**Background**

Rehabilitation clinics retrain walking after stroke or spinal cord injury. Two therapists often move the patient's legs by hand, which tires them and varies from step to step. We need a worn, battery-powered lower-limb exoskeleton with driven hips, knees and ankles. The patient uses crutches and one therapist walks behind.

**Goals**

- Assist sitting down, rising and level walking for wearers up to 100 kg and 1.65 to 1.85 m tall, with hips 360 to 400 mm wide.
- Give each driven joint at least 30 N m continuously at 100°/s, and 50 N m briefly.
- Allow 90° flexion and 15° extension at the hip, straight to 90° at the knee, and 15° each way at the ankle.
- Measure angle and assisting torque at every joint, and ground contact at heel and toe.
- Run for 4 hours on a charge from a 22.2 V nominal battery.
- Adjust from one wearer to the next without exchanging parts.

**Constraints**

- Ready-to-wear mass: 20 kg at most.
- Pass a 750 mm clear doorway at every width setting.
- Take the wearer's own shoes, up to 105 mm wide at the ball.
- The therapist must reach a stop control from behind. If power is cut or fails, a joint loaded with 35 N m must yield no faster than 15°/s.
- Even if control fails, the knee must not go more than 5° past straight.
- Indoor, dry use at 10 to 35 °C.
- To be assessed to IEC 80601-2-78.
- Volume: 30 a year. Build cost: no more than €20,000 each, with little money tied up in tooling.

The designer's answer:

**What the legs ask for**

The wearer's weight should go from shoe to floor without passing through my joints, so each shoe stands on a plate that lies on the ground. The drives then only move and support the limbs.

The hardest regular case at the hip is the swing leg. The leg of a wearer of 100 kg and 1.85 m weighs about 16 kg, with its centre some 0.44 m below the hip. Held straight at 30° it asks 16 × 9.81 × 0.44 × sin 30° = 35 N m. The machine's own leg, about 5 kg at 0.60 m, adds 15 N m. That is 50 N m for part of a second, which is a peak load and not a continuous one.

Rising is worse. About 98 kg sits above the knees, some 10 kg of machine included, or 960 N. With half on each leg, 0.25 m behind the knee, that is 120 N m per knee. I won't size six drives for that. The wearer has crutches, and the drives at their peak supply about half.

**Where the motors go**

Motors in the backpack with cables to the joints would make the legs lighter. But 60 N m on a pulley of 40 mm radius pulls 1,500 N, and knees and ankles need eight such cable runs past bending hips. I put the motors on the joints.

A motor lying along the limb could make the joint narrower. A 68 mm motor still needs at least 68 mm, against 82 mm for a flat stack on the axis, and each drive gains a right-angle stage. The stack wins. The leg structure stays on the outer side only, because at the narrowest setting the thigh hoops pass 22 mm apart, which leaves no room for inner bars.

The motor is a flat brushless one giving 0.29 N m at 3,740 rpm. Through a 160:1 strain wave set at about 76% efficiency it gives 0.29 × 160 × 0.76 = 35 N m. At 100:1 it would give 22 N m, which is too little. The speed is 3,740 / 160 = 23.4 rpm, or 140°/s; I count on 120°/s at rated torque. Limiting the current to 10 A caps the peak at about 60 N m.

The cost aim decides the next choice. Hip, knee and ankle share one drive, so the shop makes 180 housings a year in place of three families of 60. What differs is the stop rings, the links, the hand of the cover and its cable fitting, and the shield, which the ankle doesn't have.

**Inside the joint**

One sealed 50 × 66 × 8 mm crossed roller bearing carries the output. The housing stands back 0.2 mm from the bearing's face, and the hub 0.2 mm from the output arm, so the stop ring clamps the outer race and the output arm clamps the inner one through the sensor's pulley ring. The hub's shoulder is only 1.5 mm thick. Six M4 screws at 3 N m pull about 22 kN, which is 22,500 / (π × 50 × 1.5) = 95 MPa in shear, so they get 3 N m and no more. Two 5 mm dowels can take the torque: 60 N m at 20 mm radius is 1,500 N each, or 76 MPa.

A hardened 8 mm pin in the arm runs between lugs on the stop ring. At 60 N m and 44.5 mm radius it takes 1,350 N, about 5.4 mm out from the arm, which bends it to about 145 MPa. Rubber buffers work over the last 2 mm before metal meets metal. The ranges are 100° and 20° at the hip, 100° and 3° at the knee, and 20° each way at the ankle.

A belt turns a potentiometer 2.5 times as fast as the joint, so the hip's 120° uses 300° of its 340°. Strain gauges on each output arm read the bending that the torque causes.

I leave out brakes. A brake on each motor would lengthen a stack that already stands 82 mm out. Instead, a relay on each drive board shorts the motor phases whenever the run line drops, with no software involved. I estimate that a joint under 35 N m then yields at about 12°/s. It is damped, not held.

**Fitting different bodies**

Thigh length is about 0.245 of stature, or 404 to 453 mm here. The thigh telescopes from 370 to 480 mm and the shank from 340 to 480 mm, in 10 mm steps. A spring pin sets the step and two M6 screws take out the play. Exchangeable bars would be simpler to mill, but the brief rules out exchanging parts.

At rated torque the shank cuff, 185 mm below the knee as set, pushes with 35 / 0.185 = 190 N, and I took the same for the thigh cuff. A 3 mm ABS shell alone, 116 mm high, would see 95 N × 156 mm / 174 mm³ = 85 MPa, too much for ABS. So a 6 mm aluminium hoop runs round the back of each cuff. For that push the thigh's 24 mm wide section sees 95 × 156 / 144 = 103 MPa, and the shell only spreads the load. But with the hip drive slack, the thigh cuff must balance the shank's push about the hip: 190 × 595 / 259 = 436 N, or 236 MPa, and about 405 MPa at peak torque. 7075-T6 yields near 500 MPa, but its fatigue strength is about 160 MPa, so this hoop must be made thicker. The cuff screws tighten on steel sleeves, so creep in the plastic doesn't loosen them.

At the pelvis, two bent arms slide on a cross rail, 15 mm in and 45 mm out a side. Hip torque twists them, so they are 8 mm thick: a plain strip of 8 mm is four times as stiff in twist as one of 5 mm. Their slots and pockets cost some of that; how much has to be worked out. Both hips at peak put 120 N m into the trunk. The waist belt lies 260 mm above the hip axes at the back and 230 mm at the front, so belt and back rest see about 460 to 520 N.

**Making thirty a year**

Most loaded parts are 7075-T6; the two rail cheeks are 6061-T6. Housings, bars and brackets are milled, with inside corners that a cutter can reach. Cuff hoops and pelvic arms are cut from plate, rolled soft and only then hardened to T6, since hard plate could crack in the bends, and the pelvic arms get their slots and pockets after rolling, since a weakened band would kink. Covers, board boxes and the pack are laser-sintered PA12. There are only 90 covers of each hand a year, so moulds would tie up the tooling money that the brief wants to save. Cuffs and back rest are ABS sheet, shaped hot. Motors, gears, bearings, plungers, buckles and the battery are bought.

**Wiring, assembly and service**

The battery and main electronics sit behind the lower back, where their weight doesn't swing. Each leg has an 8 mm trunk cable on its own 30 A fuse, enough for three motors at 10 A. Cables cross hip and knee on the inboard side under padded shields, and loops in the board boxes give what the telescopes draw out.

Each drive is built from its housing: bearing, stop ring, hub, pulley ring, gear, motor on its plate, sensor, arm, upper link and cover. The legs are completed aside and hung on the pelvic frame. For service, the back pad pulls off a window to the fuses and the battery plug, and the battery lifts out under the lid.

**Check against the brief**

- Wearer of 100 kg: met for standing, since the weight goes through the footplates to the floor. Push-off on a footplate's front edge is to be tested, and rising and sitting down still need the arms. Whether so heavy a wearer's thighs and calves fit between the cuffs' pads, 138 and 114 mm apart, is to be tested too.
- Stature: met, 370 to 480 mm at the thigh and 340 to 480 mm at the shank, where 0.246 of stature asks 406 to 455 mm, without exchanging parts.
- Hip width: met, 327 to 447 mm clear between the joint pads.
- Torque and speed: 35 N m at 120°/s and 60 N m peak by calculation. Whether motor and gear hold that torque continuously under the closed cover is to be tested. A straight leg held out level would ask about 100 N m, so the machine can't do that exercise alone.
- Joint ranges: met, also before the buffers touch, 2.6° ahead of the stops: 97° and 17° at the hip, 97° and 0.4° past straight at the knee, 17° each way at the ankle.
- Angle and foot contact: met, with a sensor for each. Torque isn't shown: the gauges sit 63 mm below the axis, and at the knee as set they feel 35 × 122 / 185 = 23 N m of 35. That share changes with the length set and with where the load acts, so each arm needs a second gauge bridge at another height, from which the torque at the axis can be worked out.
- Supply and running time: 22.2 V met. 22.2 × 12 = 266 Wh allows 67 W on average over 4 hours; to be tested.
- Mass: specified at 14.5 kg. My estimate with battery, pads and belts is 16.7 kg. Both are under 20 kg, but the specified figure must be corrected; to be weighed.
- Doorway: met, 568 mm wide as set and 658 mm at the widest.
- Shoes: met, 120 mm between the heel cup's walls at the ball, and about 116 mm where a strap's end and a buckle's screw head stand inside them.
- Stop control: met, on the left side of the pack.
- Yielding without power: 12°/s estimated, to be tested.
- Knee past straight: 3° under a steady 60 N m, but missed for a runaway at full speed, which the stops aren't made to absorb. This is the main weak spot. Before anyone is strapped in, each knee needs a cut-out that works without software and shorts its motor when it nears straight too fast, and stops sized for the speed that is left. The model still lacks both the cut-out and such stops. Both are to be tested with a dummy leg, on a full battery and at the drive's top speed: the motor gives its 3,740 rpm under load, so a knee that swings freely passes 140°/s.
- Indoor use: to be tested, above all motor heat under the closed covers at 35 °C.
- IEC 80601-2-78: to be tested.
- Cost: not costed, which must be done before release. The shared drive, sintered plastics, sheet parts and lack of moulds serve it.

design.py (build123d, millimetres) builds the pieces and their assembly, and ends with product, the parts list, where each made piece names the folder of its shop programs. Its other words: bodies: what moves as one, the first standing still; joins: how the copies of a body hold; joints: a tree, each at 0 in the pose drawn; stops: copies that meet at the end of a range; couples: gears, screws, belts and cables; cables: drawn only; order: each copy with the way it comes from, and how far; show: about six seconds of the product at work; bends: pressed aside as the other moves; carries: the load of its use; yearly: how many are made in a year; spec: the ratings, loads, sizes and flows of such a product; drives: what moves each axis; tools: tool points with their payload; balances: it walks, flies, swims or balances. Part 1 of 4:

FILE: design.py
"""Gait rehabilitation exoskeleton: driven hips, knees and ankles, with the battery and controller in a pack at the lower back."""

import functools
import math
from collections import defaultdict
from typing import NamedTuple

from build123d import *


# ---- Axes. x is forward, y the wearer's left.
HIP_Z = 900
THIGH, SHANK = 410, 370  # as set
THIGH_RANGE, SHANK_RANGE, INDEX_PITCH = (370, 480), (340, 480), 10
ANKLE_BACK, ANKLE_LEAN = 40, 30  # the ankle drive stands behind the shank bar and leans forward
KNEE_Z = HIP_Z - THIGH
ANKLE_Z = KNEE_Z - SHANK
LEG_Y = 202  # outer face of the output arms
RANGES = {"hip": (-20, 100), "knee": (-3, 100), "ankle": (-20, 20)}

# ---- Drive module. z runs outboard from the output arm, y toward the upper link; angles count from y toward x.
GEAR_RATIO, RATED_NM, PEAK_NM, SPEED = 160, 35, 60, 140  # at 5.5 and 10 A, after a quarter of gear loss; the speed falls to 120 at the rated torque
FIT, CENTRING, PRESS, LEAD_IN = 0.04, 0.02, 0.02, 0.5  # play of a pilot, and of one that centres the wave generator; grip of a pin; chamfer of seats
BEARING_ID, BEARING_OD, BEARING_Z, BEARING_W = 50, 66, 7, 8  # crossed roller bearing 50 x 66 x 8
BEARING_TOP = BEARING_Z + BEARING_W
NIP = 0.2  # housing and hub stand back by this much, so that the stop ring and the arm clamp the bearing's rings
HOUSING_Z = BEARING_Z + NIP
INNER_SHOULDER, OUTER_SHOULDER, RELIEF = 54, 61, 0.5
FLEX_Z, GEAR_L, GEAR_OD, SPLINE_T = 17.5, 14, 70, 6  # short-cup strain wave set, size 20
GEAR_TOP = FLEX_Z + GEAR_L
SPLINE_Z = GEAR_TOP - SPLINE_T
GEAR_BORE, CUP_D, CUP_ROOM, CUP_WALL, FLEX_BOSS_D, FLEX_BOSS_T = 20, 50.8, 56, 0.5, 34, 2.4
SPLINE_PCD, FLEX_PCD, WAVE_PCD = 62, 27, 26
WAVE_Z, WAVE_T = 26, 5
WASHER_T, WASHER_OD, WASHER_ID = 1.5, 35, 16
HOUSING_R, HOUSING_TOP, MOUTH_D = 40, 36, 74.5
CUP_LOBE_PCD, CUP_LOBE_D, LUG_POCKET, LUG_POCKET_Z = 55, 14, (6, 19.5, 60.5, 77.5), 11  # lightening
EAR_PCD, EAR_R, EAR_BLEND = 82, 4.5, 5.5
LUG_W, LUG_END, LUG_TOP, LUG_CORNER = 45, 92, 17, 8
BAR_W, SEAT_START, SEAT_Z, CORNER = 35, 46, 9, 3.5  # the link's end lies in a seat under the lug
BAR_PLAY = 0.1
LINK_BOLTS = [(x, y) for x in (-10, 10) for y in (54, 84)]  # four M6 on 20 x 30
MOTOR_Z, MOTOR_L, MOTOR_D, ROTOR_D = 39.5, 38, 68, 60  # flat brushless motor, 100 W
MOTOR_PILOT_D, MOTOR_PILOT_T, MOTOR_PCD, SHAFT_D = 25, 1.5, 38, 10
SHAFT_END_D, SHAFT_FLAT, SHAFT_THREAD, SHAFT_WASHER = 8, 3.5, 9, (12, 4.3, 1)  # an end screw draws the input hub against the shaft's shoulder
SPIGOT_Z, SPIGOT_ID, PLATE_FLOOR, PLATE_WEB = 32, 68.6, 35, 2.5
O_RING_D, O_RING_CORD, O_GROOVE_Z, O_GROOVE_W = 72, 1.5, 33, 2
SEAL_OD, SEAL_T = 17, 3
HUB_PILOT_D, HUB_PILOT_L, HUB_FLANGE_T, HUB_SPIGOT_L, HUB_ROOM_D, HUB_ROOM_L = 26, 4, 1.5, 2, 20, 13
INPUT_Z, INPUT_FLANGE_D, INPUT_FLANGE_T, SET_SCREW_Z = 25, 32, 3.5, 28
INPUT_FLANGE_Z = WAVE_Z + WAVE_T
INPUT_TOP, SHAFT_END_Z = INPUT_FLANGE_Z + INPUT_FLANGE_T, INPUT_Z + 0.5
RING_T, RING_PCD, RING_LUG_R, RING_LUG_SPAN = 3, 73, 49, 23  # stop ring
RING_Z = BEARING_Z - RING_T
RING_DOWEL_D, RING_DOWEL_L, RING_DOWEL_ANGLE, RING_NOSE_Y, RING_NOSE_D = 3, 8, 45, 43.5, 10
RING_SLOT_L, RING_SLOT_W = 4, RING_DOWEL_D + FIT  # one dowel stands in a reamed hole, the other in a slot that points at it
STOP_R, STOP_PIN_D, STOP_PIN_L, STOP_PIN_TOP, STOP_SEAT_D, STOP_SEAT_DEPTH = 44.5, 8, 14, 6.8, 8.2, 1.5
BUFFER_W, BUFFER_SPAN, BUFFER_T, BUFFER_SQUEEZE, BUFFER_PIN_ANGLE = 8, 22, 3, 2, 16  # the pin squeezes it before it meets the metal
BELT_PITCH, BIG_TEETH, SMALL_TEETH, PITCH_LINE = 3, 60, 24, 0.38  # HTD 252-3M
BIG_R, SMALL_R = (round(n * BELT_PITCH / math.tau - PITCH_LINE, 2) for n in (BIG_TEETH, SMALL_TEETH))
GROOVE_W, GROOVE_DEPTH, TEETH_W, BELT_Z, BELT_W, BELT_T = 2, 1.2, 3.9, 0.7, 3, 1.2
POT_CENTRES, POT_ANGLE, POT_D, POT_L, POT_FLANGE_T, POT_EARS, POT_SHAFT = 60.55, 45, 22, 14, 2, 28, 6
ARM_T, ARM_HEAD_R, ARM_PCD, ARM_BLEND, DOWEL_D, DOWEL_L = 8, 31, 40, 12, 5, 12
GAUGE_Y, GAUGE_SIZE, GAUGE_T = -63, 22, 2  # thinned measuring zone
HUB_GUARD_R, HUB_GUARD_T, HUB_GUARD_WALL, HUB_GUARD_OPEN, HUB_GUARD_ANGLES, HUB_GUARD_SCREW_Z = 45, 1.5, 1.5, 45, (-60, 60), -4.75

# ---- Joint cover: rows of height, drum radius and how far the egg stands out
COVER_ROWS = [(0.8, 51.2, 1), (11, 51.2, 1), (21, 51, 0.99), (31, 50.6, 0.88), (41, 49.9, 0.62), (51, 49.1, 0.32), (61, 48.3, 0.1), (71, 47.6, 0.01), (82, 47, 0)]
COVER_RIM, COVER_TOP = COVER_ROWS[0][0], COVER_ROWS[-1][0]
EGG = [(50, 0, 27), (53, POT_ANGLE, 24)]  # distance, angle and radius of its two lobes
COVER_WALL, COVER_EDGE, COVER_DISH_D, COVER_DISH = 1.5, 5, 74, 0.6
COVER_SCREW_Z, COVER_SCREW_ANGLES, COVER_SEAT_R = 21, (-120, 120), 47
COVER_POST, COVER_POST_SEAT = (0, 66), 20
PORT, PORT_ANGLE, PORT_BOSS_D, PORT_D = (-18, 74, 36), -15, 25, 15
PORT_SLOT = 7  # the plugged lead is laid in through it
GUARD_Z, GUARD_T, GUARD_SCREWS, GUARD_SECTOR = 0.2, 1.5, [(51.5, 12.6), (28.5, 62)], (15, 84)
GUARD_WEB_W, GUARD_WEB_ANGLE = 6, 25  # a web joins the post of the guard's upper screw to the cover's wall
WALL, BOSS_D, WELL_D, PILOT_D = 2.5, 8, 6.4, 2.3  # sintered pieces; pilot of a 2.9 screw

# ---- Telescopic links, in the frame of the drive that each is screwed to
CHANNEL_W, SLIDE_Z, SLOT_W, INDEX_X, INDEX_D = 43, -3, 6.6, 11, 5
CLAMP_SPAN, BAR_END = 30, 10
THIGH_CLAMP, THIGH_BAR_L, THIGH_FLANGE_START, THIGH_CHANNEL_START, THIGH_FLANGE_Z = 244, 285, 85, 105, 3
SHANK_CLAMP, SHANK_BAR_L, SHANK_CHANNEL_START, SHANK_WEB_Z, SHANK_BACK_Z, SHANK_BOSS_START = 240, 265, 74, 5, -5, 213
ELBOW_Z, ELBOW_END = 7, 100
SLIDE_L = THIGH_RANGE[1] - THIGH_CLAMP + CLAMP_SPAN / 2 + BAR_END
KNEE_ARM_L = SHANK_RANGE[1] - SHANK_CLAMP + CLAMP_SPAN / 2 + BAR_END
CLAMP_L, CLAMP_W, CLAMP_T, CLAMP_SUNK, SHANK_SUNK, SUNK_D = 50, 18, 9, 2, 3, 11
WINDOW_W, FLUTE_W, TONGUE_POCKET = 24, 8, (10, 50, 88)  # lightening
THIGH_WINDOWS, SHANK_WINDOWS = [(-160, -112), (-220, -168)], [(108, 152), (160, 205)]
TRAY_EAR_X, THIGH_EARS, SHANK_EARS = 26.5, (-110, -170), (116, 146)
PIN_LIFT = 5

# ---- Joint shield: the cables cross hip and knee on the inboard side, under it
SHIELD_R, SHIELD_Z, SHIELD_T, SHIELD_NECK, SHIELD_SKIRT, JOINT_PAD_T = 45, -17.5, 1.8, 52, 42, 4
SHIELD_FOOT_Z, SHIELD_FOOT_END, SHIELD_SCREWS, SHIELD_SEAT = -13, 75, [(0, 58), (0, 70)], -9
TROUGH_AT, TROUGH_ANGLE, TROUGH_W, CROSSING_Z = (13, 54), 25, 8, -12.5

# ---- Board boxes, about their middles
BOX_W, BOX_CORNER, BOX_WALL, BOX_EDGE = 84, 10, 1.5, 6
THIGH_BOX_L, THIGH_BOX_Y, SHANK_BOX_L, SHANK_BOX_Y = 147, -126.5, 82, 131
SKIRT_Z, FLOOR_Z, BOARD_Z, SEAM_Z, LID_SEAT, LOOP_Z, BOX_TOP = -2, 10, 16, 36, 39, 51, 57  # the cables' ports lie on the seam, their loops over the plugs
LID_SCREW_IN, GROMMET_D, PACK_GROMMET_D = 6.5, 9, 11
THIGH_BOARDS = (35, -35)  # hip and knee board
THIGH_PORT_X, SHANK_TOP_PORT, SHANK_END_PORT = 22, -22, -15
PIN_FOOT = 7.5
BOARD_T, BOARD_CORNER, BOARD_HOLE_IN, BOARD_HOLE_D = 1.6, 2, 3.5, 3.2
DRIVE_BOARD, MAIN_BOARD, POWER_BOARD = (60, 68), (56, 44), (110, 80)
DRIVE_PLUGS = {"J1": ("Bus plug", -1, 27), "J2": ("Motor plug", 0, 0), "J3": ("Sensor plug", 20, -15)}
MAIN_PLUGS = {"J1": ("Control plug", -2, -17)}
POWER_PLUGS = {"J1": ("Supply plug", 0, -27), "J2": ("Leg plug", -32, -31), "J3": ("Leg plug", 32, -31), "J4": ("Control plug", -35, 33), "J5": ("Sensor plug", 35, 33),
               "J6": ("Thermistor plug", 0, 35.5)}
SUPPLY_PITCH, SUPPLY_PIN, SUPPLY_KEY = 5.7, 1.8, (8.2, -5.6)  # Mega-Fit header, 2 x 3 poles
FUSE_AT, FUSE_PEG = (14, -11), 2.4
LEAD_X, THIGH_SLOT, SHANK_SLOT = 35.25, (12, 22, 60), (8.5, -19, 23)  # width and ends of the slots in the trays' floors, which pass the plugs
PLUG_SIZES = {"Bus plug": (15.6, 7.4, 17.5), "Leg plug": (27.6, 7.4, 17.5), "Motor plug": (24.6, 7.4, 17.5), "Sensor plug": (13.9, 4.5, 8), "Control plug": (17.9, 4.5, 8),
              "Thermistor plug": (5.9, 4.5, 8), "Supply plug": (17.8, 12.4, 27)}

# ---- Cuffs and straps
SHELL_T, PAD_T, STRAP_T, LEG_STRAP_W, FOOT_STRAP_W, BELT_WIDTH = 3, 6, 1.5, 38, 25, 50
WING_ANGLE, WING_R, WING_L, MEDIAL_L = 30, 27, 40, 40
BRACKET_T, HOOP_R, HOOP_TIP_W, HOOP_TIP_L, HOOP_SCREW = 6, 48, 14, 22, 12  # each bracket runs round the back of its cuff as a hoop
BUCKLE_L, BUCKLE_BASE, BUCKLE_H, BUCKLE_SCREW, BUCKLE_PEG, LEVER_L = 36, 5, 12, 12, 26, 13
CUFF_SLEEVE, SLEEVE_HOLE = (7, 5.2), 7.3  # as long as the shell is thick: the cuff's screws tighten on steel
CUFF_WASHER = (11, 5.3, 1.2)  # conical spring washer DIN 6796, pressed flat
RIVET_HOLE = 4.1
BUCKLE_HOLES = ((BUCKLE_SCREW, 4.5), (BUCKLE_PEG, RIVET_HOLE))
EYE_W, EYE_BAR, SEWN_L, SEWN_GAP, STRAP_CORNER = 4, 10, 22, 0.5, 2  # a strap's fixed end goes through a slot and is bar-tacked
TAIL_FOLD, LEG_TAIL, FOOT_TAIL, BELT_TAIL = 4, 100, 55, 130  # spare ends


class Cuff(NamedTuple):
    """Outside sizes of a cuff about its bar, the heights of its straps, and its hoop: width, screws about its middle line, and the heights at which it can lie."""
    rear: float
    front: float
    radius: float
    flat_end: float
    height: float
    straps: tuple
    hoop_width: float
    screws: tuple
    hoops: tuple
    tips: tuple = ()  # heights of the holes that clear the tips of the length clamp's screws


THIGH_CUFF_AT, SHANK_CUFF_AT = 259, 185  # below the hip; above the ankle
CUFF_NEWTONS = round(1000 * RATED_NM / (SHANK - SHANK_CUFF_AT), -1)
THIGH_HOOP = THIGH_CUFF_AT - THIGH_CLAMP  # on its other holes the cuff stands 30 higher, for a short thigh
THIGH_CUFF = Cuff(-62, 128, 78, 55, 116, (-33, 33), 24, ((38, -THIGH_HOOP), (38, THIGH_HOOP)), (THIGH_HOOP, -THIGH_HOOP), (-CLAMP_SPAN, 0, CLAMP_SPAN))
SHANK_CUFF = Cuff(-82, 84, 66, 20, 72, (0,), 22, ((8, -20), (8, 20)), (0,))

# ---- Foot, about the point of the sole under the ankle
FOOT_Y, FOOT_W, HEEL_X, TOE_X, TOE_R = 130, 126, -60, 230, 58
HEEL_W, HEEL_R, TAPER_X, TAPER_R = 84, 49, 70, 100
TREAD_T, FOOTPLATE_T, INSOLE_T = 4, 4, 3
SOLE_WINDOWS = [(-50, -26, -22, 22), (26, 78, -30, 42), (88, 128, -2, 50), (188, 218, -34, 34)]
SOLE_Z = TREAD_T + FOOTPLATE_T
FLANGE_REAR, FLANGE_FRONT, FLANGE_W, FLANGE_H, FLANGE_BOLTS = -40, 110, 12, 14, range(-30, 103, 33)
ANKLE_DROP = ANKLE_Z - SOLE_Z
HEEL_CUP_T, CUP_FRONT, CUP_BOSS_H, CUP_EAR_D = 3, 172, 14, 13
CUP_SIDE = [(-70, 0), (CUP_FRONT, 0), (CUP_FRONT, 30), (166, 60), (132, 62), (124, 76), (92, 80), (62, 52), (20, 56), (-25, 84), (-70, 84)]
CUP_SCREWS = [(HEEL_X - 1, 0), *[(x, s * y) for x, y in ((20, 56), (122, FOOT_W / 2 + 1)) for s in (-1, 1)]]  # their bosses stand outside the wall
CUP_NOTCH_X = 45
FOOT_STRAPS = {"Instep strap": (94, 28, 20, 38, 52), "Toe strap": (145, 18, 8, 14, 46)}  # x and height of its foot, lean, radius, and how far it rises straight
SWITCH_X, SWITCH_D, SWITCH_TAIL, SWITCH_TURNS = (0, 160), 38, 60, (50, 140)  # film switches

# ---- Pelvis
BAND_Z, BAND_H, BAND_T, BAND_REAR, BAND_FRONT, BAND_Y, BAND_R, BAND_START = 1022, 64, 8, -170, 44, 201, 90, 16
BAND_END_X, BAND_END_T = -13, 6  # the side plate's seat on the band's inner face
BAND_POCKET, BAND_WEB, BAND_WINDOW_X, BAND_WINDOW = (-76, -18, -24, 24), 2, 15, (20, 34)  # lightening, on the inner face and behind the hip bracket
RIB_W, RIB_L, RIB_ANGLES = 5, 38, {27: (15, 27, 39), 69: (51, 63, 75, 87)}  # slots round the bend, by the direction that they are milled from
WIDTH_RANGE, RAIL_BOLT_Y, RAIL_BOLT_Z = (-15, 45), 76, 16  # how far each arm slides in and out
HIP_BOLTS = [(x, z) for x in (-2, 32) for z in (-16, 16)]  # about the band's middle line
SIDE_BOLTS = [(-2, 0), (32, 0), (15, -24), (15, 24)]
BRACKET_FRONT, BRACKET_POCKET = 46, (5, 25, 12.5, 28)  # a pocket in its back
RAIL_L, RAIL_H, RAIL_T, RAIL_LIP, RAIL_WINDOW, RAIL_WASHER = 174, 74, 8, 3, (82, 50), (12, 6.4, 1.6)
RAIL_X, FORK_W = BAND_REAR + BAND_T, 16  # the rail's ends are forked between their screws
CHEEK_Y, CHEEK_T, CHEEK_BOLT_Z, CHEEK_LAND, CHEEK_TOP, CHEEK_RIB = 52, 10, 22, 7, 88, 15
SIDE_T, SIDE_REAR, SIDE_FRONT, SIDE_TOP, SIDE_TAB_L, SIDE_TAB_H, SIDE_PAD_T = 3, -12, 48, 1197, 50, 66, 10
SIDE_Y = BAND_Y - BAND_END_T
KEEPER_W, KEEPER_RIVETS, KEEPER_T, KEEPER_GAP = 12, 64, 3, 2  # the waist belt slides under it

# ---- Pack, in its own leaning frame: x forward from the back plate's front face, z up from the shell's lower rim
PACK_AT, PACK_LEAN = (-121, 0, 968), 8
PACK_W, PACK_D, PACK_H, PACK_CORNER, PACK_WALL, BACK_T = 200, 82, 315, 14, 1.8, 1.5
LID_T, LID_LIP, BASE_H, BASE_D, BASE_W, BASE_EDGE = 6, 11, 30, 100, 204, 6
BATTERY, BATTERY_Z = (42, 120, 160), 150.5
BATTERY_PAD = (30, 90, 12)
GUIDE_Y, GUIDE_FLARE, GUIDE_FLARE_H = BATTERY[1] / 2 + 0.5, 3, 15
INSERT_D, INSERT_L, INSERT_BOSS_D = 5, 6, 10
REST_SCREWS = [(s * 66, z) for z in (160, 290) for s in (-1, 1)]
PLATE_SCREWS = [(s * 93, 30) for s in (-1, 1)]
END_SCREWS = [(x, s * 93) for x in (-12, -68) for s in (-1, 1)]
SERVICE_WINDOW = (80, 46, 122)  # width, height, z, in plate and back rest; fuses and the battery's plug lie behind it
REST_WINDOWS = [(104, 54, 197), (104, 60, 266)]  # in the back rest only: the plate shields the wearer from the cells
VENT, VENT_ZS = (80, 2.5), range(272, 297, 8)  # in the rear wall, for the cells' heat and the buzzer's sound
POWER_BOARD_Z, MAIN_BOARD_Z, BOARD_X = 135, 235, -72
STOP_AT, ROCKER_AT, JACK_AT, HARNESS_AT = (-42, 262), (-42, 215), (-42, 182), (-8.5, 52)  # left wall
STOP_D, JACK_D, ROCKER_CUT, PANEL_PLAY = 16, 8, (19, 12.7), 0.3
ROCKER_GUARD = (27, 21, 6)  # a rim against knocks
REST_Z, REST_H, REST_FLAT, REST_R, REST_ANGLE, REST_WING, BACK_PAD_T = 212, 244, 148, 37, 25, 70, 12
REST_WING_TOP = 46
WAIST_Z, WAIST_FRONT, WAIST_R, PELVIC_Z, PELVIC_START, PELVIC_FRONT, PELVIC_R = 195, 220, 72, 80, 188, 248, 60
WING_CORNER = (35, 15, 28)  # angle, radius and straight of a belt's way from the back rest to the side plate
LUMBAR_Z, LUMBAR_BUCKLE, LUMBAR_TAIL = 132, 137, 55
SEAT_Z_AT, SEAT_H, SEAT_T, SEAT_FLAT, SEAT_R, SEAT_ANGLE, SEAT_WING = -24, 78, 8, 170, 72, 70, 22
CLASP, CLASP_BAR = (76, 60, 11), 24

LOCK_WASHER = (9, 5.4, 1.8)  # wedge-locking pair for M5, under the screws that clamp thin plates

CLEAR = {3: 3.4, 4: 4.5, 5: 5.5, 6: 6.6}
PITCH = {3: 0.5, 4: 0.7, 5: 0.8, 6: 1, 8: 1.25}
UP, DOWN = (0, 0, 1), (0, 0, -1)
LOW = (Align.CENTER, Align.CENTER, Align.MIN)


def sin(degrees):
    return math.sin(math.radians(degrees))


def cos(degrees):
    return math.cos(math.radians(degrees))


def polar(r, angle):
    return r * sin(angle), r * cos(angle)


def circle_of(pcd, count, first=0):
    return [polar(pcd / 2, first + 360 * k / count) for k in range(count)]


def at_height(points, z):
    return [(x, y, z) for x, y in points]


class Holes(NamedTuple):
    """Like holes. kind: plain, tap or ream; sink: the diameter of a countersink."""
    mouths: list
    along: tuple
    d: float
    depth: float
    kind: str = "plain"
    blind: bool = False
    sink: float = 0
    fine: float = 0

    @property
    def pitch(self):
        return self.fine or PITCH[self.d]

    @property
    def drilled(self):
        """Diameter and depth of the drill that comes first."""
        if self.kind == "tap":
            return self.d - self.pitch, self.depth + 2 * self.pitch * self.blind
        return (round(self.d - 0.2, 1) if self.kind == "ream" else self.d), self.depth


def drill(*patterns):
    for holes in patterns:
        with Locations(*[Plane(mouth, z_dir=holes.along) for mouth in holes.mouths]):
            Cylinder(holes.d / 2, holes.depth, align=LOW, mode=Mode.SUBTRACT)
            if holes.blind and holes.kind == "tap":
                Cylinder(holes.drilled[0] / 2, holes.drilled[1], align=LOW, mode=Mode.SUBTRACT)
            elif holes.blind:
                with Locations((0, 0, holes.depth)):
                    Cone(holes.drilled[0] / 2, 0, 0.3 * holes.drilled[0], align=LOW, mode=Mode.SUBTRACT)
            if holes.sink:
                Cone(holes.sink / 2, holes.d / 2, (holes.sink - holes.d) / 2, align=LOW, mode=Mode.SUBTRACT)


def layer(sketch, z0, z1, mode=Mode.ADD):
    extrude(Plane.XY.offset(z0) * sketch, z1 - z0, dir=UP, mode=mode)


def discs(points, d, z0, z1, mode=Mode.ADD):
    with Locations(*at_height(points, z0)):
        Cylinder(d / 2, z1 - z0, align=LOW, mode=mode)


def disc(d, z0, z1, mode=Mode.ADD):
    discs([(0, 0)], d, z0, z1, mode)


def seat(d, mouth, floor):
    """A bore on the axis with a lead-in at its mouth."""
    disc(d, min(mouth, floor), max(mouth, floor), Mode.SUBTRACT)
    with Locations(Plane((0, 0, mouth), z_dir=UP if floor > mouth else DOWN)):
        Cone(d / 2 + LEAD_IN, d / 2, LEAD_IN, align=LOW, mode=Mode.SUBTRACT)


def panel(x0, x1, y0, y1, r=0):
    with BuildSketch() as sketch:
        with Locations(((x0 + x1) / 2, (y0 + y1) / 2)):
            RectangleRounded(abs(x1 - x0), abs(y1 - y0), r) if r else Rectangle(abs(x1 - x0), abs(y1 - y0))
    return sketch.sketch


def strip(width, y0, y1, r=0, x=0):
    return panel(x - width / 2, x + width / 2, y0, y1, r)


def rounded(points, r):
    with BuildSketch() as sketch:
        Polygon(*points, align=None)
        if r:
            fillet(sketch.vertices(), r)
    return sketch.sketch


def inside_corners(sketch):
    face = sketch.faces()[0]
    found = []
    for vertex in face.outer_wire().vertices():
        around = sum(face.is_inside((vertex.X + x, vertex.Y + y, 0)) for x, y in circle_of(0.2, 36, 1))
        if around > 19:
            found.append(vertex)
    return found


def blended(sketch, r):
    """Rounds the inside corners of an outline, as a mill leaves them."""
    return Sketch([Face(sketch.faces()[0].outer_wire().offset_2d(r).offset_2d(-r))])


def sector(r0, r1, a0, a1):
    with BuildSketch() as sketch:
        Circle(r1)
        Circle(r0, mode=Mode.SUBTRACT)
        Polygon((0, 0), *[polar(2 * r1, min(a0, a1) + abs(a1 - a0) * k / 4) for k in range(4, -1, -1)], align=None, mode=Mode.INTERSECT)
    return sketch.sketch


def turned(profile):
    """A half section (radius, z) about the z axis."""
    with BuildPart() as part:
        with BuildSketch(Plane.XZ):
            Polygon(*profile, align=None)
        revolve(axis=Axis.Z)
    return part.part


def mirrored(shape, about=Plane.YZ):
    with BuildPart() as part:
        add(shape)
        mirror(about=about, mode=Mode.REPLACE)
    return part.part


def plate(outline, thickness, *holes):
    with BuildPart() as part:
        extrude(outline, thickness, dir=UP)
        drill(*holes)
    return part.part


# ======== Drive module

EAR_POINTS = circle_of(EAR_PCD, 6, 30)
RING_POINTS = circle_of(RING_PCD, 8, 22.5)
SPLINE_POINTS = circle_of(SPLINE_PCD, 8, 22.5)
FLEX_POINTS = circle_of(FLEX_PCD, 8, 22.5)
WAVE_POINTS = circle_of(WAVE_PCD, 4, 45)
MOTOR_POINTS = circle_of(MOTOR_PCD, 3)
ARM_POINTS = circle_of(ARM_PCD, 6, 30)
DOWEL_POINTS = circle_of(ARM_PCD, 2)
RING_DOWEL_POINTS = [polar(RING_PCD / 2, s * RING_DOWEL_ANGLE) for s in (-1, 1)]
RING_HOLE_AT, RING_SLOT_AT = RING_DOWEL_POINTS
POT_AT = polar(POT_CENTRES, POT_ANGLE)
POT_POINTS = [(POT_AT[0] + x, POT_AT[1] + y) for x, y in circle_of(POT_EARS, 2, POT_ANGLE + 90)]


def eared_outline(lug=False):
    with BuildSketch() as sketch:
        Circle(HOUSING_R)
        with Locations(*EAR_POINTS):
            Circle(EAR_R)
        if lug:
            add(strip(LUG_W, 0, LUG_END, LUG_CORNER))
        fillet(inside_corners(sketch), EAR_BLEND)
    return sketch.sketch


HOUSING_HOLES = [
    Holes(at_height(EAR_POINTS, HOUSING_TOP), DOWN, 3, 7.5, "tap", True),
    Holes(at_height(SPLINE_POINTS, SPLINE_Z), DOWN, 3, 7, "tap", True),
    Holes(at_height(LINK_BOLTS, LUG_TOP), DOWN, CLEAR[6], LUG_TOP - SEAT_Z),
    Holes(at_height([COVER_POST], LUG_TOP), DOWN, 3, LUG_TOP - SEAT_Z, "tap"),
    Holes(at_height(RING_POINTS, HOUSING_Z), UP, 3, 6, "tap", True),
    Holes(at_height(RING_DOWEL_POINTS, HOUSING_Z), UP, RING_DOWEL_D - PRESS, 6, "ream", True),
    *[Holes([(*polar(HOUSING_R, a), COVER_SCREW_Z)], (*polar(-1, a), 0), 3, 6, "tap", True) for a in COVER_SCREW_ANGLES],
]
HOUSING_SEATS = [(MOUTH_D, HOUSING_TOP, GEAR_TOP), (GEAR_OD, GEAR_TOP, SPLINE_Z), (BEARING_OD, HOUSING_Z, BEARING_TOP)]


def make_housing():
    with BuildSketch() as lobed:
        Circle(CUP_ROOM / 2)
        with Locations(*circle_of(CUP_LOBE_PCD, len(SPLINE_POINTS))):
            Circle(CUP_LOBE_D / 2)
        fillet(inside_corners(lobed), 2)
    with BuildPart() as part:
        layer(eared_outline(), HOUSING_Z, HOUSING_TOP)
        layer(eared_outline(lug=True), HOUSING_Z, LUG_TOP)
        disc(CUP_ROOM, BEARING_Z, HOUSING_TOP, Mode.SUBTRACT)
        layer(lobed.sketch, LUG_TOP, HOUSING_TOP, Mode.SUBTRACT)
        for s in (-1, 1):
            layer(panel(s * LUG_POCKET[0], s * LUG_POCKET[1], *LUG_POCKET[2:], EAR_BLEND), LUG_POCKET_Z, LUG_TOP, Mode.SUBTRACT)
        disc(OUTER_SHOULDER, BEARING_Z, BEARING_TOP + RELIEF, Mode.SUBTRACT)
        for bore in HOUSING_SEATS:
            seat(*bore)
        layer(strip(BAR_W + BAR_PLAY, SEAT_START - 1, LUG_END + BAR_W, CORNER), BEARING_Z, SEAT_Z, Mode.SUBTRACT)
        drill(*HOUSING_HOLES)
    return part.part


MOTOR_PLATE_HOLES = [
    Holes(at_height(EAR_POINTS, MOTOR_Z), DOWN, CLEAR[3], MOTOR_Z - HOUSING_TOP),
    Holes(at_height(MOTOR_POINTS, PLATE_FLOOR), UP, CLEAR[4], MOTOR_Z - PLATE_FLOOR, sink=9),
]
MOTOR_PLATE_SEATS = [(SEAL_OD, PLATE_FLOOR, MOTOR_Z - MOTOR_PILOT_T), (MOTOR_PILOT_D, MOTOR_Z, MOTOR_Z - MOTOR_PILOT_T)]


def make_motor_plate():
    with BuildSketch() as lands:  # round the seal and the motor's screws
        Circle(SEAL_OD / 2 + 3)
        with PolarLocations(MOTOR_PCD / 4, len(MOTOR_POINTS), 90):
            SlotCenterToCenter(MOTOR_PCD / 2, 12)
    with BuildPart() as part:
        disc(MOUTH_D - CENTRING, SPIGOT_Z, HOUSING_TOP)
        chamfer(part.edges().group_by(Axis.Z)[0], LEAD_IN)
        disc(MOUTH_D, O_GROOVE_Z, O_GROOVE_Z + O_GROOVE_W, Mode.SUBTRACT)
        disc(O_RING_D, O_GROOVE_Z, O_GROOVE_Z + O_GROOVE_W)
        layer(eared_outline(), HOUSING_TOP, MOTOR_Z)
        disc(SPIGOT_ID, SPIGOT_Z, MOTOR_Z - PLATE_WEB, Mode.SUBTRACT)
        layer(blended(lands.sketch, EAR_BLEND), PLATE_FLOOR, MOTOR_Z - PLATE_WEB)
        for bore in MOTOR_PLATE_SEATS:
            seat(*bore)
        drill(*MOTOR_PLATE_HOLES)
    return part.part


PILOT_R, JOURNAL_R, SPIGOT_R = (HUB_PILOT_D - FIT) / 2, BEARING_ID / 2, (GEAR_BORE - CENTRING) / 2
HUB_ARM_SIDE = [(PILOT_R - LEAD_IN, -HUB_PILOT_L), (PILOT_R, LEAD_IN - HUB_PILOT_L), (PILOT_R, NIP), (JOURNAL_R - LEAD_IN, NIP), (JOURNAL_R, NIP + LEAD_IN),
                (JOURNAL_R, BEARING_TOP), (INNER_SHOULDER / 2, BEARING_TOP)]
HUB_GEAR_SIDE = [(INNER_SHOULDER / 2, BEARING_TOP + HUB_FLANGE_T), (FLEX_BOSS_D / 2, BEARING_TOP + HUB_FLANGE_T), (FLEX_BOSS_D / 2, FLEX_Z), (SPIGOT_R, FLEX_Z),
                 (SPIGOT_R, FLEX_Z + HUB_SPIGOT_L - LEAD_IN), (SPIGOT_R - LEAD_IN, FLEX_Z + HUB_SPIGOT_L)]
HUB_ROOM_POINT = HUB_ROOM_L + HUB_ROOM_D / 2 / math.tan(math.radians(70))
HUB_HOLES = [
    Holes(at_height(ARM_POINTS, NIP), UP, 4, 9.5, "tap", True),
    Holes(at_height(DOWEL_POINTS, NIP), UP, DOWEL_D - PRESS, DOWEL_L / 2 + 1.5, "ream", True),
    Holes(at_height(FLEX_POINTS, FLEX_Z), DOWN, 4, 9.5, "tap", True),
]


def make_output_hub():
    with BuildPart() as part:
        add(turned([*HUB_ARM_SIDE, *HUB_GEAR_SIDE, (0, FLEX_Z + HUB_SPIGOT_L), (0, HUB_ROOM_POINT), (HUB_ROOM_D / 2, HUB_ROOM_L), (HUB_ROOM_D / 2, -HUB_PILOT_L)]))
        drill(*HUB_HOLES)
    return part.part


INPUT_OUTSIDE = [(SPIGOT_R - LEAD_IN, INPUT_Z), (SPIGOT_R, INPUT_Z + LEAD_IN), (SPIGOT_R, INPUT_FLANGE_Z), (INPUT_FLANGE_D / 2, INPUT_FLANGE_Z),
                 (INPUT_FLANGE_D / 2, INPUT_TOP)]
INPUT_HOLES = [
    Holes(at_height(WAVE_POINTS, INPUT_FLANGE_Z), UP, 3, INPUT_FLANGE_T, "tap"),
    Holes([(0, GEAR_BORE / 2, SET_SCREW_Z)], (0, -1, 0), 4, (GEAR_BORE - SHAFT_END_D) / 2 + 1, "tap"),
]


def make_input_hub():
    with BuildPart() as part:
        add(turned([*INPUT_OUTSIDE, (0, INPUT_TOP), (0, INPUT_Z)]))
        seat(SHAFT_END_D, INPUT_TOP, INPUT_Z)
        drill(*INPUT_HOLES)
    return part.part


def toothed(radius, teeth):
    with BuildSketch() as sketch:
        Circle(radius)
        with PolarLocations(radius - GROOVE_DEPTH + GROOVE_W, teeth):
            SlotOverall(2 * GROOVE_W, GROOVE_W, mode=Mode.SUBTRACT)
    return sketch.sketch


PULLEY_BORE = BEARING_ID + FIT


def make_pulley_ring():
    """The arm clamps it against the bearing's inner ring, and retaining compound holds it until then; it turns the angle sensor."""
    with BuildPart() as part:
        layer(toothed(BIG_R, BIG_TEETH), 0, TEETH_W)
        disc(INNER_SHOULDER, TEETH_W, BEARING_Z)
        seat(PULLEY_BORE, BEARING_Z, 0)
    return part.part


def washer_outline():
    with BuildSketch() as sketch:
        Circle(WASHER_OD / 2)
        Circle(WASHER_ID / 2, mode=Mode.SUBTRACT)
        with Locations(*FLEX_POINTS):
            Circle(CLEAR[4] / 2, mode=Mode.SUBTRACT)
    return sketch.sketch


def make_flexspline_washer():
    return plate(washer_outline(), WASHER_T)


def stop_angles(joint):
    """Where the stop pin stands at each end of the range, and which way it was going."""
    straight = 180 - ANKLE_LEAN * (joint == "ankle")
    return [(straight + end, way) for end, way in zip(RANGES[joint], (-1, 1))]


def behind_pin(distance):
    """The angle from the stop pin's middle to a face that far along its path."""
    return math.degrees(math.asin(distance / STOP_R))


BUFFER_FACE = behind_pin(STOP_PIN_D / 2 - BUFFER_SQUEEZE)


def buffer_pin_points(joint):
    return [polar(STOP_R, angle + way * (BUFFER_FACE + BUFFER_PIN_ANGLE)) for angle, way in stop_angles(joint)]


def pot_flange(reach=0):
    with BuildSketch() as sketch:
        with Locations(Pos(*POT_AT) * Rot(0, 0, -POT_ANGLE)):
            SlotCenterToCenter(POT_EARS, 2 * EAR_R)
            Circle(POT_D / 2)
            if reach:
                with Locations((0, -reach / 2)):
                    Rectangle(POT_D, reach)
    return sketch.sketch


def stop_ring_outline(joint):
    """Each lug has a round seat for the stop pin. The hip's ring has a nose that only a hip bracket takes, so it can't be put on a knee."""
    with BuildSketch() as sketch:
        Circle(HOUSING_R)
        add(pot_flange(reach=POT_CENTRES - RING_PCD / 2))
        for angle, way in stop_angles(joint):
            face = angle + way * behind_pin(STOP_PIN_D / 2 - STOP_SEAT_DEPTH)
            add(sector(RING_PCD / 2, RING_LUG_R, face, face + way * RING_LUG_SPAN))
            with Locations(polar(STOP_R, angle - way * behind_pin((STOP_SEAT_D - STOP_PIN_D) / 2))):
                Circle(STOP_SEAT_D / 2, mode=Mode.SUBTRACT)
        if joint == "hip":
            with Locations((0, RING_NOSE_Y - RING_NOSE_D / 2)):
                SlotCenterToCenter(RING_NOSE_D, RING_NOSE_D, rotation=90)
        Circle(OUTER_SHOULDER / 2, mode=Mode.SUBTRACT)
        with Locations(POT_AT):
            Circle(POT_SHAFT / 2 + 1.5, mode=Mode.SUBTRACT)
    return sketch.sketch


def stop_ring_holes(joint):
    return [Holes(at_height(POT_POINTS, RING_T), DOWN, 3, RING_T, "tap"), Holes(at_height(RING_POINTS, RING_T), DOWN, CLEAR[3], RING_T),
            Holes(at_height([RING_HOLE_AT], RING_T), DOWN, RING_DOWEL_D + PRESS, RING_T, "ream"),
            Holes(at_height(buffer_pin_points(joint), RING_T), DOWN, RING_DOWEL_D - PRESS, RING_T, "ream")]


def slotted_ring(joint):
    with BuildPart() as part:
        extrude(stop_ring_outline(joint), RING_T, dir=UP)
        drill(*stop_ring_holes(joint))
        with BuildSketch():
            with Locations(RING_SLOT_AT):
                SlotOverall(RING_SLOT_L, RING_SLOT_W)
        extrude(amount=RING_T, mode=Mode.SUBTRACT)
    return part.part


def make_hip_stop_ring():
    return slotted_ring("hip")


def make_knee_stop_ring():
    return slotted_ring("knee")


def make_ankle_stop_ring():
    return slotted_ring("ankle")


def make_stop_buffer():
    """Lies under a lug, glued at its far end round a pin."""
    with BuildPart() as part:
        layer(sector(STOP_R - BUFFER_W / 2, STOP_R + BUFFER_W / 2, 0, BUFFER_SPAN), 0, BUFFER_T)
        discs([polar(STOP_R, BUFFER_PIN_ANGLE)], RING_DOWEL_D, 0, BUFFER_T, Mode.SUBTRACT)
    return part.part


def egg_section(z, radius, out, wall=0):
    """The taut outline round the drum and its two lobes."""
    lobes = [((0, 0), radius), *[(polar(far * out, angle), radius + (r - radius) * out) for far, angle, r in EGG]]
    reach = [max(x * sin(a) + y * cos(a) + r for (x, y), r in lobes) - wall for a in range(360)]
    points = [(*polar(min(reach[(a + k) % 360] / cos(k) for k in range(-60, 61)), a), z) for a in range(180, 540, 10)]
    return Wire(Edge.make_spline([Vector(p) for p in points], periodic=True, parameters=list(range(len(points) + 1))))


@functools.cache
def egg(wall=0):
    rows = list(COVER_ROWS)
    if wall:
        rows[0], rows[-1] = (COVER_RIM - 1, *rows[0][1:]), (COVER_TOP - wall - COVER_DISH, *rows[-1][1:])
    top, rim, edge = rows[-1][0], rows[-1][1] - wall + 1.5, COVER_EDGE + 1 - wall
    with BuildPart() as part:
        add(Solid.make_loft([egg_section(*row, wall) for row in rows]))
        with BuildSketch(Plane.XZ):  # rounds the face's edge
            add(panel(rim - edge - 1, rim, top - edge + 0.2, top + 1))
            with Locations((rim - edge - 0.4, top - edge + 0.2)):
                Circle(edge, mode=Mode.SUBTRACT)
        revolve(axis=Axis.Z, mode=Mode.SUBTRACT)
    return part.part


PORT_PLANE = Plane(PORT, z_dir=(*polar(1, PORT_ANGLE), 0))


@functools.cache
def make_cover_a():
    """Right knee, right ankle and left hip."""
    with BuildPart() as part:
        add(egg())
        with Locations(PORT_PLANE.offset(-PORT_BOSS_D)):
            Cylinder(PORT_BOSS_D / 2, PORT_BOSS_D, align=LOW)
        with BuildPart(mode=Mode.SUBTRACT):
            add(egg(COVER_WALL))
            discs([COVER_POST], BOSS_D + 1, LUG_TOP, COVER_TOP, Mode.SUBTRACT)
            discs(GUARD_SCREWS, BOSS_D - 1, COVER_RIM, LUG_TOP, Mode.SUBTRACT)
            layer(Pos(*GUARD_SCREWS[1]) * Rot(0, 0, -GUARD_WEB_ANGLE) * strip(GUARD_WEB_W, 0, BOSS_D), COVER_RIM, LUG_TOP, Mode.SUBTRACT)
            with Locations(*[Plane((*polar(HOUSING_R, a), COVER_SCREW_Z), z_dir=(*polar(1, a), 0)) for a in COVER_SCREW_ANGLES]):
                Cylinder(BOSS_D / 2 + 1, 2 * BOSS_D, align=LOW, mode=Mode.SUBTRACT)
        discs(GUARD_SCREWS, BOSS_D - 1.5, GUARD_Z, COVER_RIM + 1)
        with Locations(PORT_PLANE.offset(-WALL - PORT_BOSS_D)):
            Cylinder(PORT_BOSS_D / 2 - COVER_WALL, PORT_BOSS_D, align=LOW, mode=Mode.SUBTRACT)
        disc(COVER_DISH_D, COVER_TOP - COVER_DISH, COVER_TOP + 1, Mode.SUBTRACT)
        layer(strip(LUG_W + 1.5, SEAT_START, LUG_END), COVER_RIM - 1, LUG_TOP, Mode.SUBTRACT)
        layer(Pos(*PORT[:2]) * Rot(0, 0, -PORT_ANGLE) * strip(PORT_SLOT, -PORT_D, WALL), LUG_TOP - 1, PORT[2], Mode.SUBTRACT)
        discs([COVER_POST], WELL_D, COVER_POST_SEAT, COVER_TOP, Mode.SUBTRACT)
        drill(Holes([PORT], tuple(-PORT_PLANE.z_dir), PORT_D, 2 * WALL),
              Holes(at_height([COVER_POST], LUG_TOP - 1), UP, CLEAR[3], BOSS_D),
              Holes(at_height(GUARD_SCREWS, GUARD_Z), UP, PILOT_D, 10))
        for a in COVER_SCREW_ANGLES:
            drill(Holes([(*polar(HOUSING_R - 1, a), COVER_SCREW_Z)], (*polar(1, a), 0), CLEAR[3], 2 * BOSS_D),
                  Holes([(*polar(COVER_SEAT_R, a), COVER_SCREW_Z)], (*polar(1, a), 0), WELL_D, BOSS_D))
    return part.part


def make_cover_b():
    """Left knee, left ankle and right hip."""
    return mirrored(make_cover_a())


def belt_guard_outline():
    with BuildSketch() as sketch:
        add(Face(egg_section(0, *COVER_ROWS[0][1:])))
        Polygon((0, 0), *[polar(2 * LUG_END, a) for a in (GUARD_SECTOR[0], POT_ANGLE, GUARD_SECTOR[1])], align=None, mode=Mode.INTERSECT)
        Circle(HUB_GUARD_R + 0.6, mode=Mode.SUBTRACT)
        add(panel(-LUG_END, LUG_W / 2, 0, 2 * LUG_END), mode=Mode.SUBTRACT)
        with Locations(*GUARD_SCREWS):
            Circle(BOARD_HOLE_D / 2, mode=Mode.SUBTRACT)
    return sketch.sketch


def make_belt_guard():
    return plate(belt_guard_outline(), GUARD_T)


# ======== Links

ARM_HOLES = [
    Holes(at_height(ARM_POINTS, -ARM_T), UP, CLEAR[4], ARM_T, sink=9),
    Holes(at_height(DOWEL_POINTS, 0), DOWN, DOWEL_D + PRESS, ARM_T, "ream"),  # slides onto the dowels, which are pressed into the hub
    Holes([(0, -STOP_R, 0)], DOWN, STOP_PIN_D - PRESS, ARM_T, "ream"),
    *[Holes([(*polar(ARM_HEAD_R, a), HUB_GUARD_SCREW_Z)], (*polar(-1, a), 0), 3, 5, "tap", True) for a in HUB_GUARD_ANGLES],
]
ARM_SEATS = [(HUB_PILOT_D, 0, -ARM_T)]


def arm_outline(length, width=BAR_W):
    with BuildSketch() as sketch:
        Circle(ARM_HEAD_R)
        add(strip(width, -length, 0, CORNER + 1.5))
        fillet(inside_corners(sketch), ARM_BLEND)
    return sketch.sketch


def gauge_outline(play=0):
    return strip(GAUGE_SIZE - play, GAUGE_Y - (GAUGE_SIZE - play) / 2, GAUGE_Y + (GAUGE_SIZE - play) / 2, CORNER)


def arm_features():
    """What every output arm has: the hub's pilot, screws and dowels, the stop pin, and the measuring zone."""
    seat(*ARM_SEATS[0])
    layer(gauge_outline(), -GAUGE_T, 0, Mode.SUBTRACT)
    drill(*ARM_HOLES)


def make_hub_guard():
    """Turns with the output arm, and closes the ring between its head and the cover."""
    wall, end = ARM_HEAD_R + HUB_GUARD_WALL, 180 - HUB_GUARD_OPEN
    with BuildPart() as part:
        disc(2 * HUB_GUARD_R, -HUB_GUARD_T, 0)
        layer(arm_outline(2 * HUB_GUARD_R, BAR_W + 0.6), -HUB_GUARD_T, 0, Mode.SUBTRACT)
        layer(sector(ARM_HEAD_R, wall, -end, end), -ARM_T, -HUB_GUARD_T)
        drill(*[Holes([(*polar(wall + 1, a), HUB_GUARD_SCREW_Z)], (*polar(-1, a), 0), CLEAR[3], 2 * WALL) for a in HUB_GUARD_ANGLES])
    return part.part


def shield_outline():
    with BuildSketch() as sketch:
        Circle(SHIELD_R)
        add(strip(LUG_W, 0, SHIELD_NECK, CORNER))
    return sketch.sketch


def make_joint_shield():
    """Stands on the upper link, holds the cables in two troughs, and keeps them and the turning arm off the wearer."""
    with BuildPart() as part:
        layer(shield_outline(), SHIELD_Z - SHIELD_T, SHIELD_Z)
        layer(strip(LUG_W, SEAT_START + 0.5, SHIELD_NECK, 2), SHIELD_Z, SLIDE_Z)
        layer(strip(BAR_W, SHIELD_NECK, SHIELD_SCREWS[0][1] + 3), SHIELD_FOOT_Z, SLIDE_Z)
        layer(strip(BOSS_D + 3, SHIELD_NECK, SHIELD_FOOT_END, CORNER), SHIELD_FOOT_Z, SLIDE_Z)
        for s in (-1, 1):
            trough = Pos(s * TROUGH_AT[0], TROUGH_AT[1]) * Rot(0, 0, -s * TROUGH_ANGLE)
            layer(trough * strip(TROUGH_W, -BAR_W / 2, BAR_W / 2), SLIDE_Z - TROUGH_W, SLIDE_Z, Mode.SUBTRACT)
            layer(trough * strip(TROUGH_W, -BAR_W / 2, -4), SLIDE_Z - TROUGH_W - 2.5, SLIDE_Z, Mode.SUBTRACT)
            layer(rounded([(s * x, y) for x, y in ((LUG_W / 2 - 2, SEAT_START + 2), (LUG_W / 2, SEAT_START + 2), polar(SHIELD_R, SHIELD_SKIRT), polar(SHIELD_R - 2, SHIELD_SKIRT))][::-s], 0),
                  SHIELD_Z - SHIELD_T, -ARM_T - 1)
        discs(SHIELD_SCREWS, CLEAR[3], SHIELD_FOOT_Z, SLIDE_Z, Mode.SUBTRACT)
        discs(SHIELD_SCREWS, WELL_D, SHIELD_FOOT_Z, SHIELD_SEAT, Mode.SUBTRACT)
    return part.part


def make_joint_pad():
    return plate(shield_outline(), JOINT_PAD_T)


def channel_outline(y0, y1, ears, x=0):
    with BuildSketch() as sketch:
        add(strip(CHANNEL_W, y0, y1, CORNER, x))
        with Locations(*[(x, y) for y in ears]):
            SlotCenterToCenter(2 * TRAY_EAR_X, 2 * EAR_R)
        fillet(inside_corners(sketch), CORNER)
    return sketch.sketch


def ear_points(ears, x=0):
    return [(x + s * TRAY_EAR_X, y) for y in ears for s in (-1, 1)]


def clamp_points(y, x=0):
    return [(x, y + s * CLAMP_SPAN / 2) for s in (-1, 1)]


def slot_outline(y0, y1):
    with BuildSketch() as sketch:
        with Locations((0, (y0 + y1) / 2)):
            SlotOverall(abs(y1 - y0) + CLAMP_SPAN + 6.2, SLOT_W, rotation=90)
    return sketch.sketch


def flutes(y0, y1, z0, z1):
    """Under the index holes; the clamp bears on the ribs beside the slot."""
    for s in (-1, 1):
        layer(strip(FLUTE_W, y0, y1, CORNER, s * INDEX_X), z0, z1, Mode.SUBTRACT)


def index_points(lengths, clamp, way):
    return [(INDEX_X, way * (length - clamp)) for length in range(lengths[0], lengths[1] + 1, INDEX_PITCH)]


THIGH_BAR_HOLES = [
    Holes(at_height(ear_points(THIGH_EARS), THIGH_FLANGE_Z), DOWN, 3, THIGH_FLANGE_Z + ARM_T, "tap"),
    Holes(at_height(clamp_points(-THIGH_CLAMP), SLIDE_Z), DOWN, CLEAR[6], ARM_T + SLIDE_Z),
]


def make_thigh_bar():
    """The hip's output arm, which runs on as the channel of the thigh."""
    channel = channel_outline(-THIGH_BAR_L, -THIGH_FLANGE_START, THIGH_EARS)
    with BuildSketch() as outline:
        add(arm_outline(THIGH_CHANNEL_START))
        add(channel)
    with BuildPart() as part:
        layer(blended(outline.sketch, CORNER - 0.2), -ARM_T, 0)
        layer(channel, 0, THIGH_FLANGE_Z)
        layer(strip(BAR_W + BAR_PLAY, -2 * THIGH_BAR_L, 0), 0, THIGH_FLANGE_Z, Mode.SUBTRACT)
        layer(strip(BAR_W + BAR_PLAY, -2 * THIGH_BAR_L, -THIGH_CHANNEL_START, CORNER), SLIDE_Z, 0, Mode.SUBTRACT)
        for window in THIGH_WINDOWS:
            layer(strip(WINDOW_W, *window, LUG_CORNER), -ARM_T, 0, Mode.SUBTRACT)
        arm_features()
        drill(*THIGH_BAR_HOLES)
    return part.part


SLIDE_FLOOR = 5
SHIELD_HOLES = Holes(at_height(SHIELD_SCREWS, SLIDE_Z), UP, 3, 7.5, "tap", True)

SLIDE_HOLES = [
    SHIELD_HOLES,
    Holes(at_height(LINK_BOLTS, SEAT_Z), DOWN, 6, SEAT_Z - SLIDE_Z, "tap"),
    Holes(at_height(index_points(THIGH_RANGE, THIGH_CLAMP, 1), SEAT_Z), DOWN, INDEX_D, SLIDE_FLOOR, "ream"),
]


def make_thigh_slide():
    with BuildPart() as part:
        layer(strip(BAR_W, SEAT_START, SLIDE_L, CORNER + 1.5), SLIDE_Z, SEAT_Z)
        flutes(LUG_END + 2, SLIDE_L - 5, SLIDE_Z, SEAT_Z - SLIDE_FLOOR)
        layer(slot_outline(*[length - THIGH_CLAMP for length in THIGH_RANGE]), SLIDE_Z, SEAT_Z, Mode.SUBTRACT)
        drill(*SLIDE_HOLES)
    return part.part


KNEE_ARM_HOLES = [Holes(at_height(index_points(SHANK_RANGE, SHANK_CLAMP, -1), 0), DOWN, INDEX_D, ARM_T, "ream")]


def make_knee_arm():
    """The knee's output arm, which slides in the shank bar."""
    with BuildPart() as part:
        layer(arm_outline(KNEE_ARM_L), -ARM_T, 0)
        layer(slot_outline(*[SHANK_CLAMP - length for length in SHANK_RANGE]), -ARM_T, 0, Mode.SUBTRACT)
        arm_features()
        drill(*KNEE_ARM_HOLES)
    return part.part


def leaning(x, y):
    return x * cos(ANKLE_LEAN) + y * sin(ANKLE_LEAN), y * cos(ANKLE_LEAN) - x * sin(ANKLE_LEAN)


def other_hand(patterns):
    return [h._replace(mouths=[(-x, y, z) for x, y, z in h.mouths], along=(-h.along[0], *h.along[1:])) for h in patterns]


SHANK_BAR_HOLES = [
    Holes(at_height([leaning(*p) for p in LINK_BOLTS], SEAT_Z), DOWN, 6, SEAT_Z - SHANK_BACK_Z, "tap"),
    Holes(at_height(ear_points(SHANK_EARS, ANKLE_BACK), SHANK_WEB_Z), DOWN, 3, SHANK_WEB_Z - SHANK_BACK_Z, "tap"),
    Holes(at_height(clamp_points(SHANK_CLAMP, ANKLE_BACK), CLAMP_T), DOWN, CLEAR[6], CLAMP_T),
]


def plunger_hole(x, y):
    return Holes([(x + INDEX_X, y, CLAMP_T)], DOWN, 8, CLAMP_T, "tap", fine=1)


@functools.cache
def shank_bar():
    """The right one, without the plunger's hole: the knee arm has one row of index holes for both legs."""
    tongue = Rot(0, 0, -ANKLE_LEAN) * strip(BAR_W, SEAT_START, LUG_END + 1, CORNER + 1.5)
    with BuildSketch() as outline:
        add(tongue)
        add(channel_outline(SHANK_CHANNEL_START - 6, SHANK_BAR_L, SHANK_EARS, ANKLE_BACK))
    with BuildPart() as part:
        layer(blended(outline.sketch, CORNER - 0.2), SHANK_BACK_Z, ELBOW_Z)
        layer(strip(4 * CHANNEL_W, ELBOW_END, SHANK_BAR_L), SHANK_WEB_Z, ELBOW_Z, Mode.SUBTRACT)
        layer(tongue, SHANK_WEB_Z, SEAT_Z)
        layer(strip(CHANNEL_W, SHANK_BOSS_START, SHANK_BAR_L, CORNER, ANKLE_BACK), SHANK_WEB_Z, CLAMP_T)
        layer(strip(BAR_W + BAR_PLAY, SHANK_CHANNEL_START, 2 * SHANK_BAR_L, CORNER, ANKLE_BACK), SHANK_BACK_Z, 0, Mode.SUBTRACT)
        layer(Rot(0, 0, -ANKLE_LEAN) * strip(*TONGUE_POCKET, CORNER), 2, SEAT_Z, Mode.SUBTRACT)
        for window in SHANK_WINDOWS:
            layer(strip(WINDOW_W, *window, LUG_CORNER, ANKLE_BACK), 0, SHANK_WEB_Z, Mode.SUBTRACT)
        discs(clamp_points(SHANK_CLAMP, ANKLE_BACK), SUNK_D, CLAMP_T - SHANK_SUNK, CLAMP_T, Mode.SUBTRACT)
        drill(*SHANK_BAR_HOLES)
    return part.part


def make_right_shank_bar():
    with BuildPart() as part:
        add(shank_bar())
        drill(plunger_hole(ANKLE_BACK, SHANK_CLAMP))
    return part.part


def make_left_shank_bar():
    with BuildPart() as part:
        add(mirrored(shank_bar()))
        drill(plunger_hole(-ANKLE_BACK, SHANK_CLAMP))
    return part.part


CLAMP_HOLES = [Holes(at_height(clamp_points(0), CLAMP_T), DOWN, CLEAR[6], CLAMP_T), plunger_hole(0, 0)]


def make_length_clamp():
    with BuildSketch() as outline:
        RectangleRounded(CLAMP_W, CLAMP_L, LUG_CORNER)
        RectangleRounded(BAR_W, CLAMP_W - 4, EAR_R)
        fillet(inside_corners(outline), CORNER)
    with BuildPart() as part:
        layer(outline.sketch, 0, CLAMP_T)
        discs(clamp_points(0), SUNK_D, CLAMP_T - CLAMP_SUNK, CLAMP_T, Mode.SUBTRACT)
        drill(*CLAMP_HOLES)
    return part.part


FLANGE_MIDDLE = FLANGE_W / 2 - ARM_T
ANKLE_BRACKET_HOLES = [Holes([(x, -ANKLE_DROP, FLANGE_MIDDLE) for x in FLANGE_BOLTS], (0, 1, 0), 5, 10.3, "tap", True)]


@functools.cache
def make_right_ankle_bracket():
    """The ankle's output arm. Its flange carries the footplate up to the ball of the foot."""
    flange_top, neck_end = FLANGE_H - ANKLE_DROP, GAUGE_Y - GAUGE_SIZE / 2 - 3
    with BuildSketch() as outline:
        add(arm_outline(ANKLE_DROP))
        Polygon((FLANGE_REAR, -ANKLE_DROP), (FLANGE_FRONT, -ANKLE_DROP), (FLANGE_FRONT, flange_top), (-FLANGE_REAR, flange_top), (BAR_W / 2, neck_end), (-BAR_W / 2, neck_end),
                (FLANGE_REAR, flange_top), align=None)
        fillet(inside_corners(outline), ARM_BLEND)
    with BuildPart() as part:
        layer(outline.sketch, -ARM_T, 0)
        layer(panel(FLANGE_REAR, FLANGE_FRONT, -ANKLE_DROP, flange_top), 0, FLANGE_W - ARM_T)
        arm_features()
        drill(*ANKLE_BRACKET_HOLES)
    return part.part


def make_left_ankle_bracket():
    return mirrored(make_right_ankle_bracket())


BAND_ABOVE = BAND_Z - HIP_Z
BAND_SEAT_Z = BAND_Y - LEG_Y
HIP_BRACKET_HOLES = [
    SHIELD_HOLES,
    Holes(at_height(LINK_BOLTS, SEAT_Z), DOWN, 6, SEAT_Z - SLIDE_Z, "tap"),
    Holes([(x, BAND_ABOVE + z, SEAT_Z) for x, z in HIP_BOLTS], DOWN, CLEAR[5], SEAT_Z - BAND_SEAT_Z),
]


@functools.cache
def make_right_hip_bracket():
    foot, top = BAND_ABOVE - BAND_H / 2, BAND_ABOVE + BAND_H / 2
    outline = rounded([(-BAR_W / 2, SEAT_START), (BAR_W / 2, SEAT_START), (BAR_W / 2, LUG_END + 5), (BRACKET_FRONT, LUG_END + 5), (BRACKET_FRONT, top), (-BAR_W / 2, top)], EAR_BLEND)
    with BuildPart() as part:
        layer(outline, SLIDE_Z, SEAT_Z)
        layer(strip(4 * BRACKET_FRONT, foot, 2 * top), SLIDE_Z, BAND_SEAT_Z, Mode.SUBTRACT)
        layer(panel(6 - BAR_W / 2, BRACKET_FRONT - 6, BAND_ABOVE - 9, BAND_ABOVE + 9, LUG_CORNER), BAND_SEAT_Z + 2, SEAT_Z, Mode.SUBTRACT)
        layer(Pos(0, BAND_ABOVE) * panel(*BRACKET_POCKET, EAR_BLEND), SLIDE_Z, SEAT_Z - WALL, Mode.SUBTRACT)
        discs([(0, RING_NOSE_Y)], RING_NOSE_D + 1, SLIDE_Z, SEAT_Z, Mode.SUBTRACT)
        drill(*HIP_BRACKET_HOLES)
    return part.part


def make_left_hip_bracket():
    return mirrored(make_right_hip_bracket())


# ======== Board boxes

def board_points(size, y=0):
    return [(a * (size[0] / 2 - BOARD_HOLE_IN), y + b * (size[1] / 2 - BOARD_HOLE_IN)) for a in (-1, 1) for b in (-1, 1)]


def lid_points(length):
    return [(a * (BOX_W / 2 - LID_SCREW_IN), b * (length / 2 - LID_SCREW_IN)) for a in (-1, 1) for b in (-1, 1)]


def box_outline(length, inset=0):
    return strip(BOX_W - 2 * inset, inset - length / 2, length / 2 - inset, BOX_CORNER - inset)


def port_holes(ports):
    return [Holes([mouth], (-out[0], -out[1], 0), GROMMET_D, 2 * BOX_WALL) for mouth, out in ports]
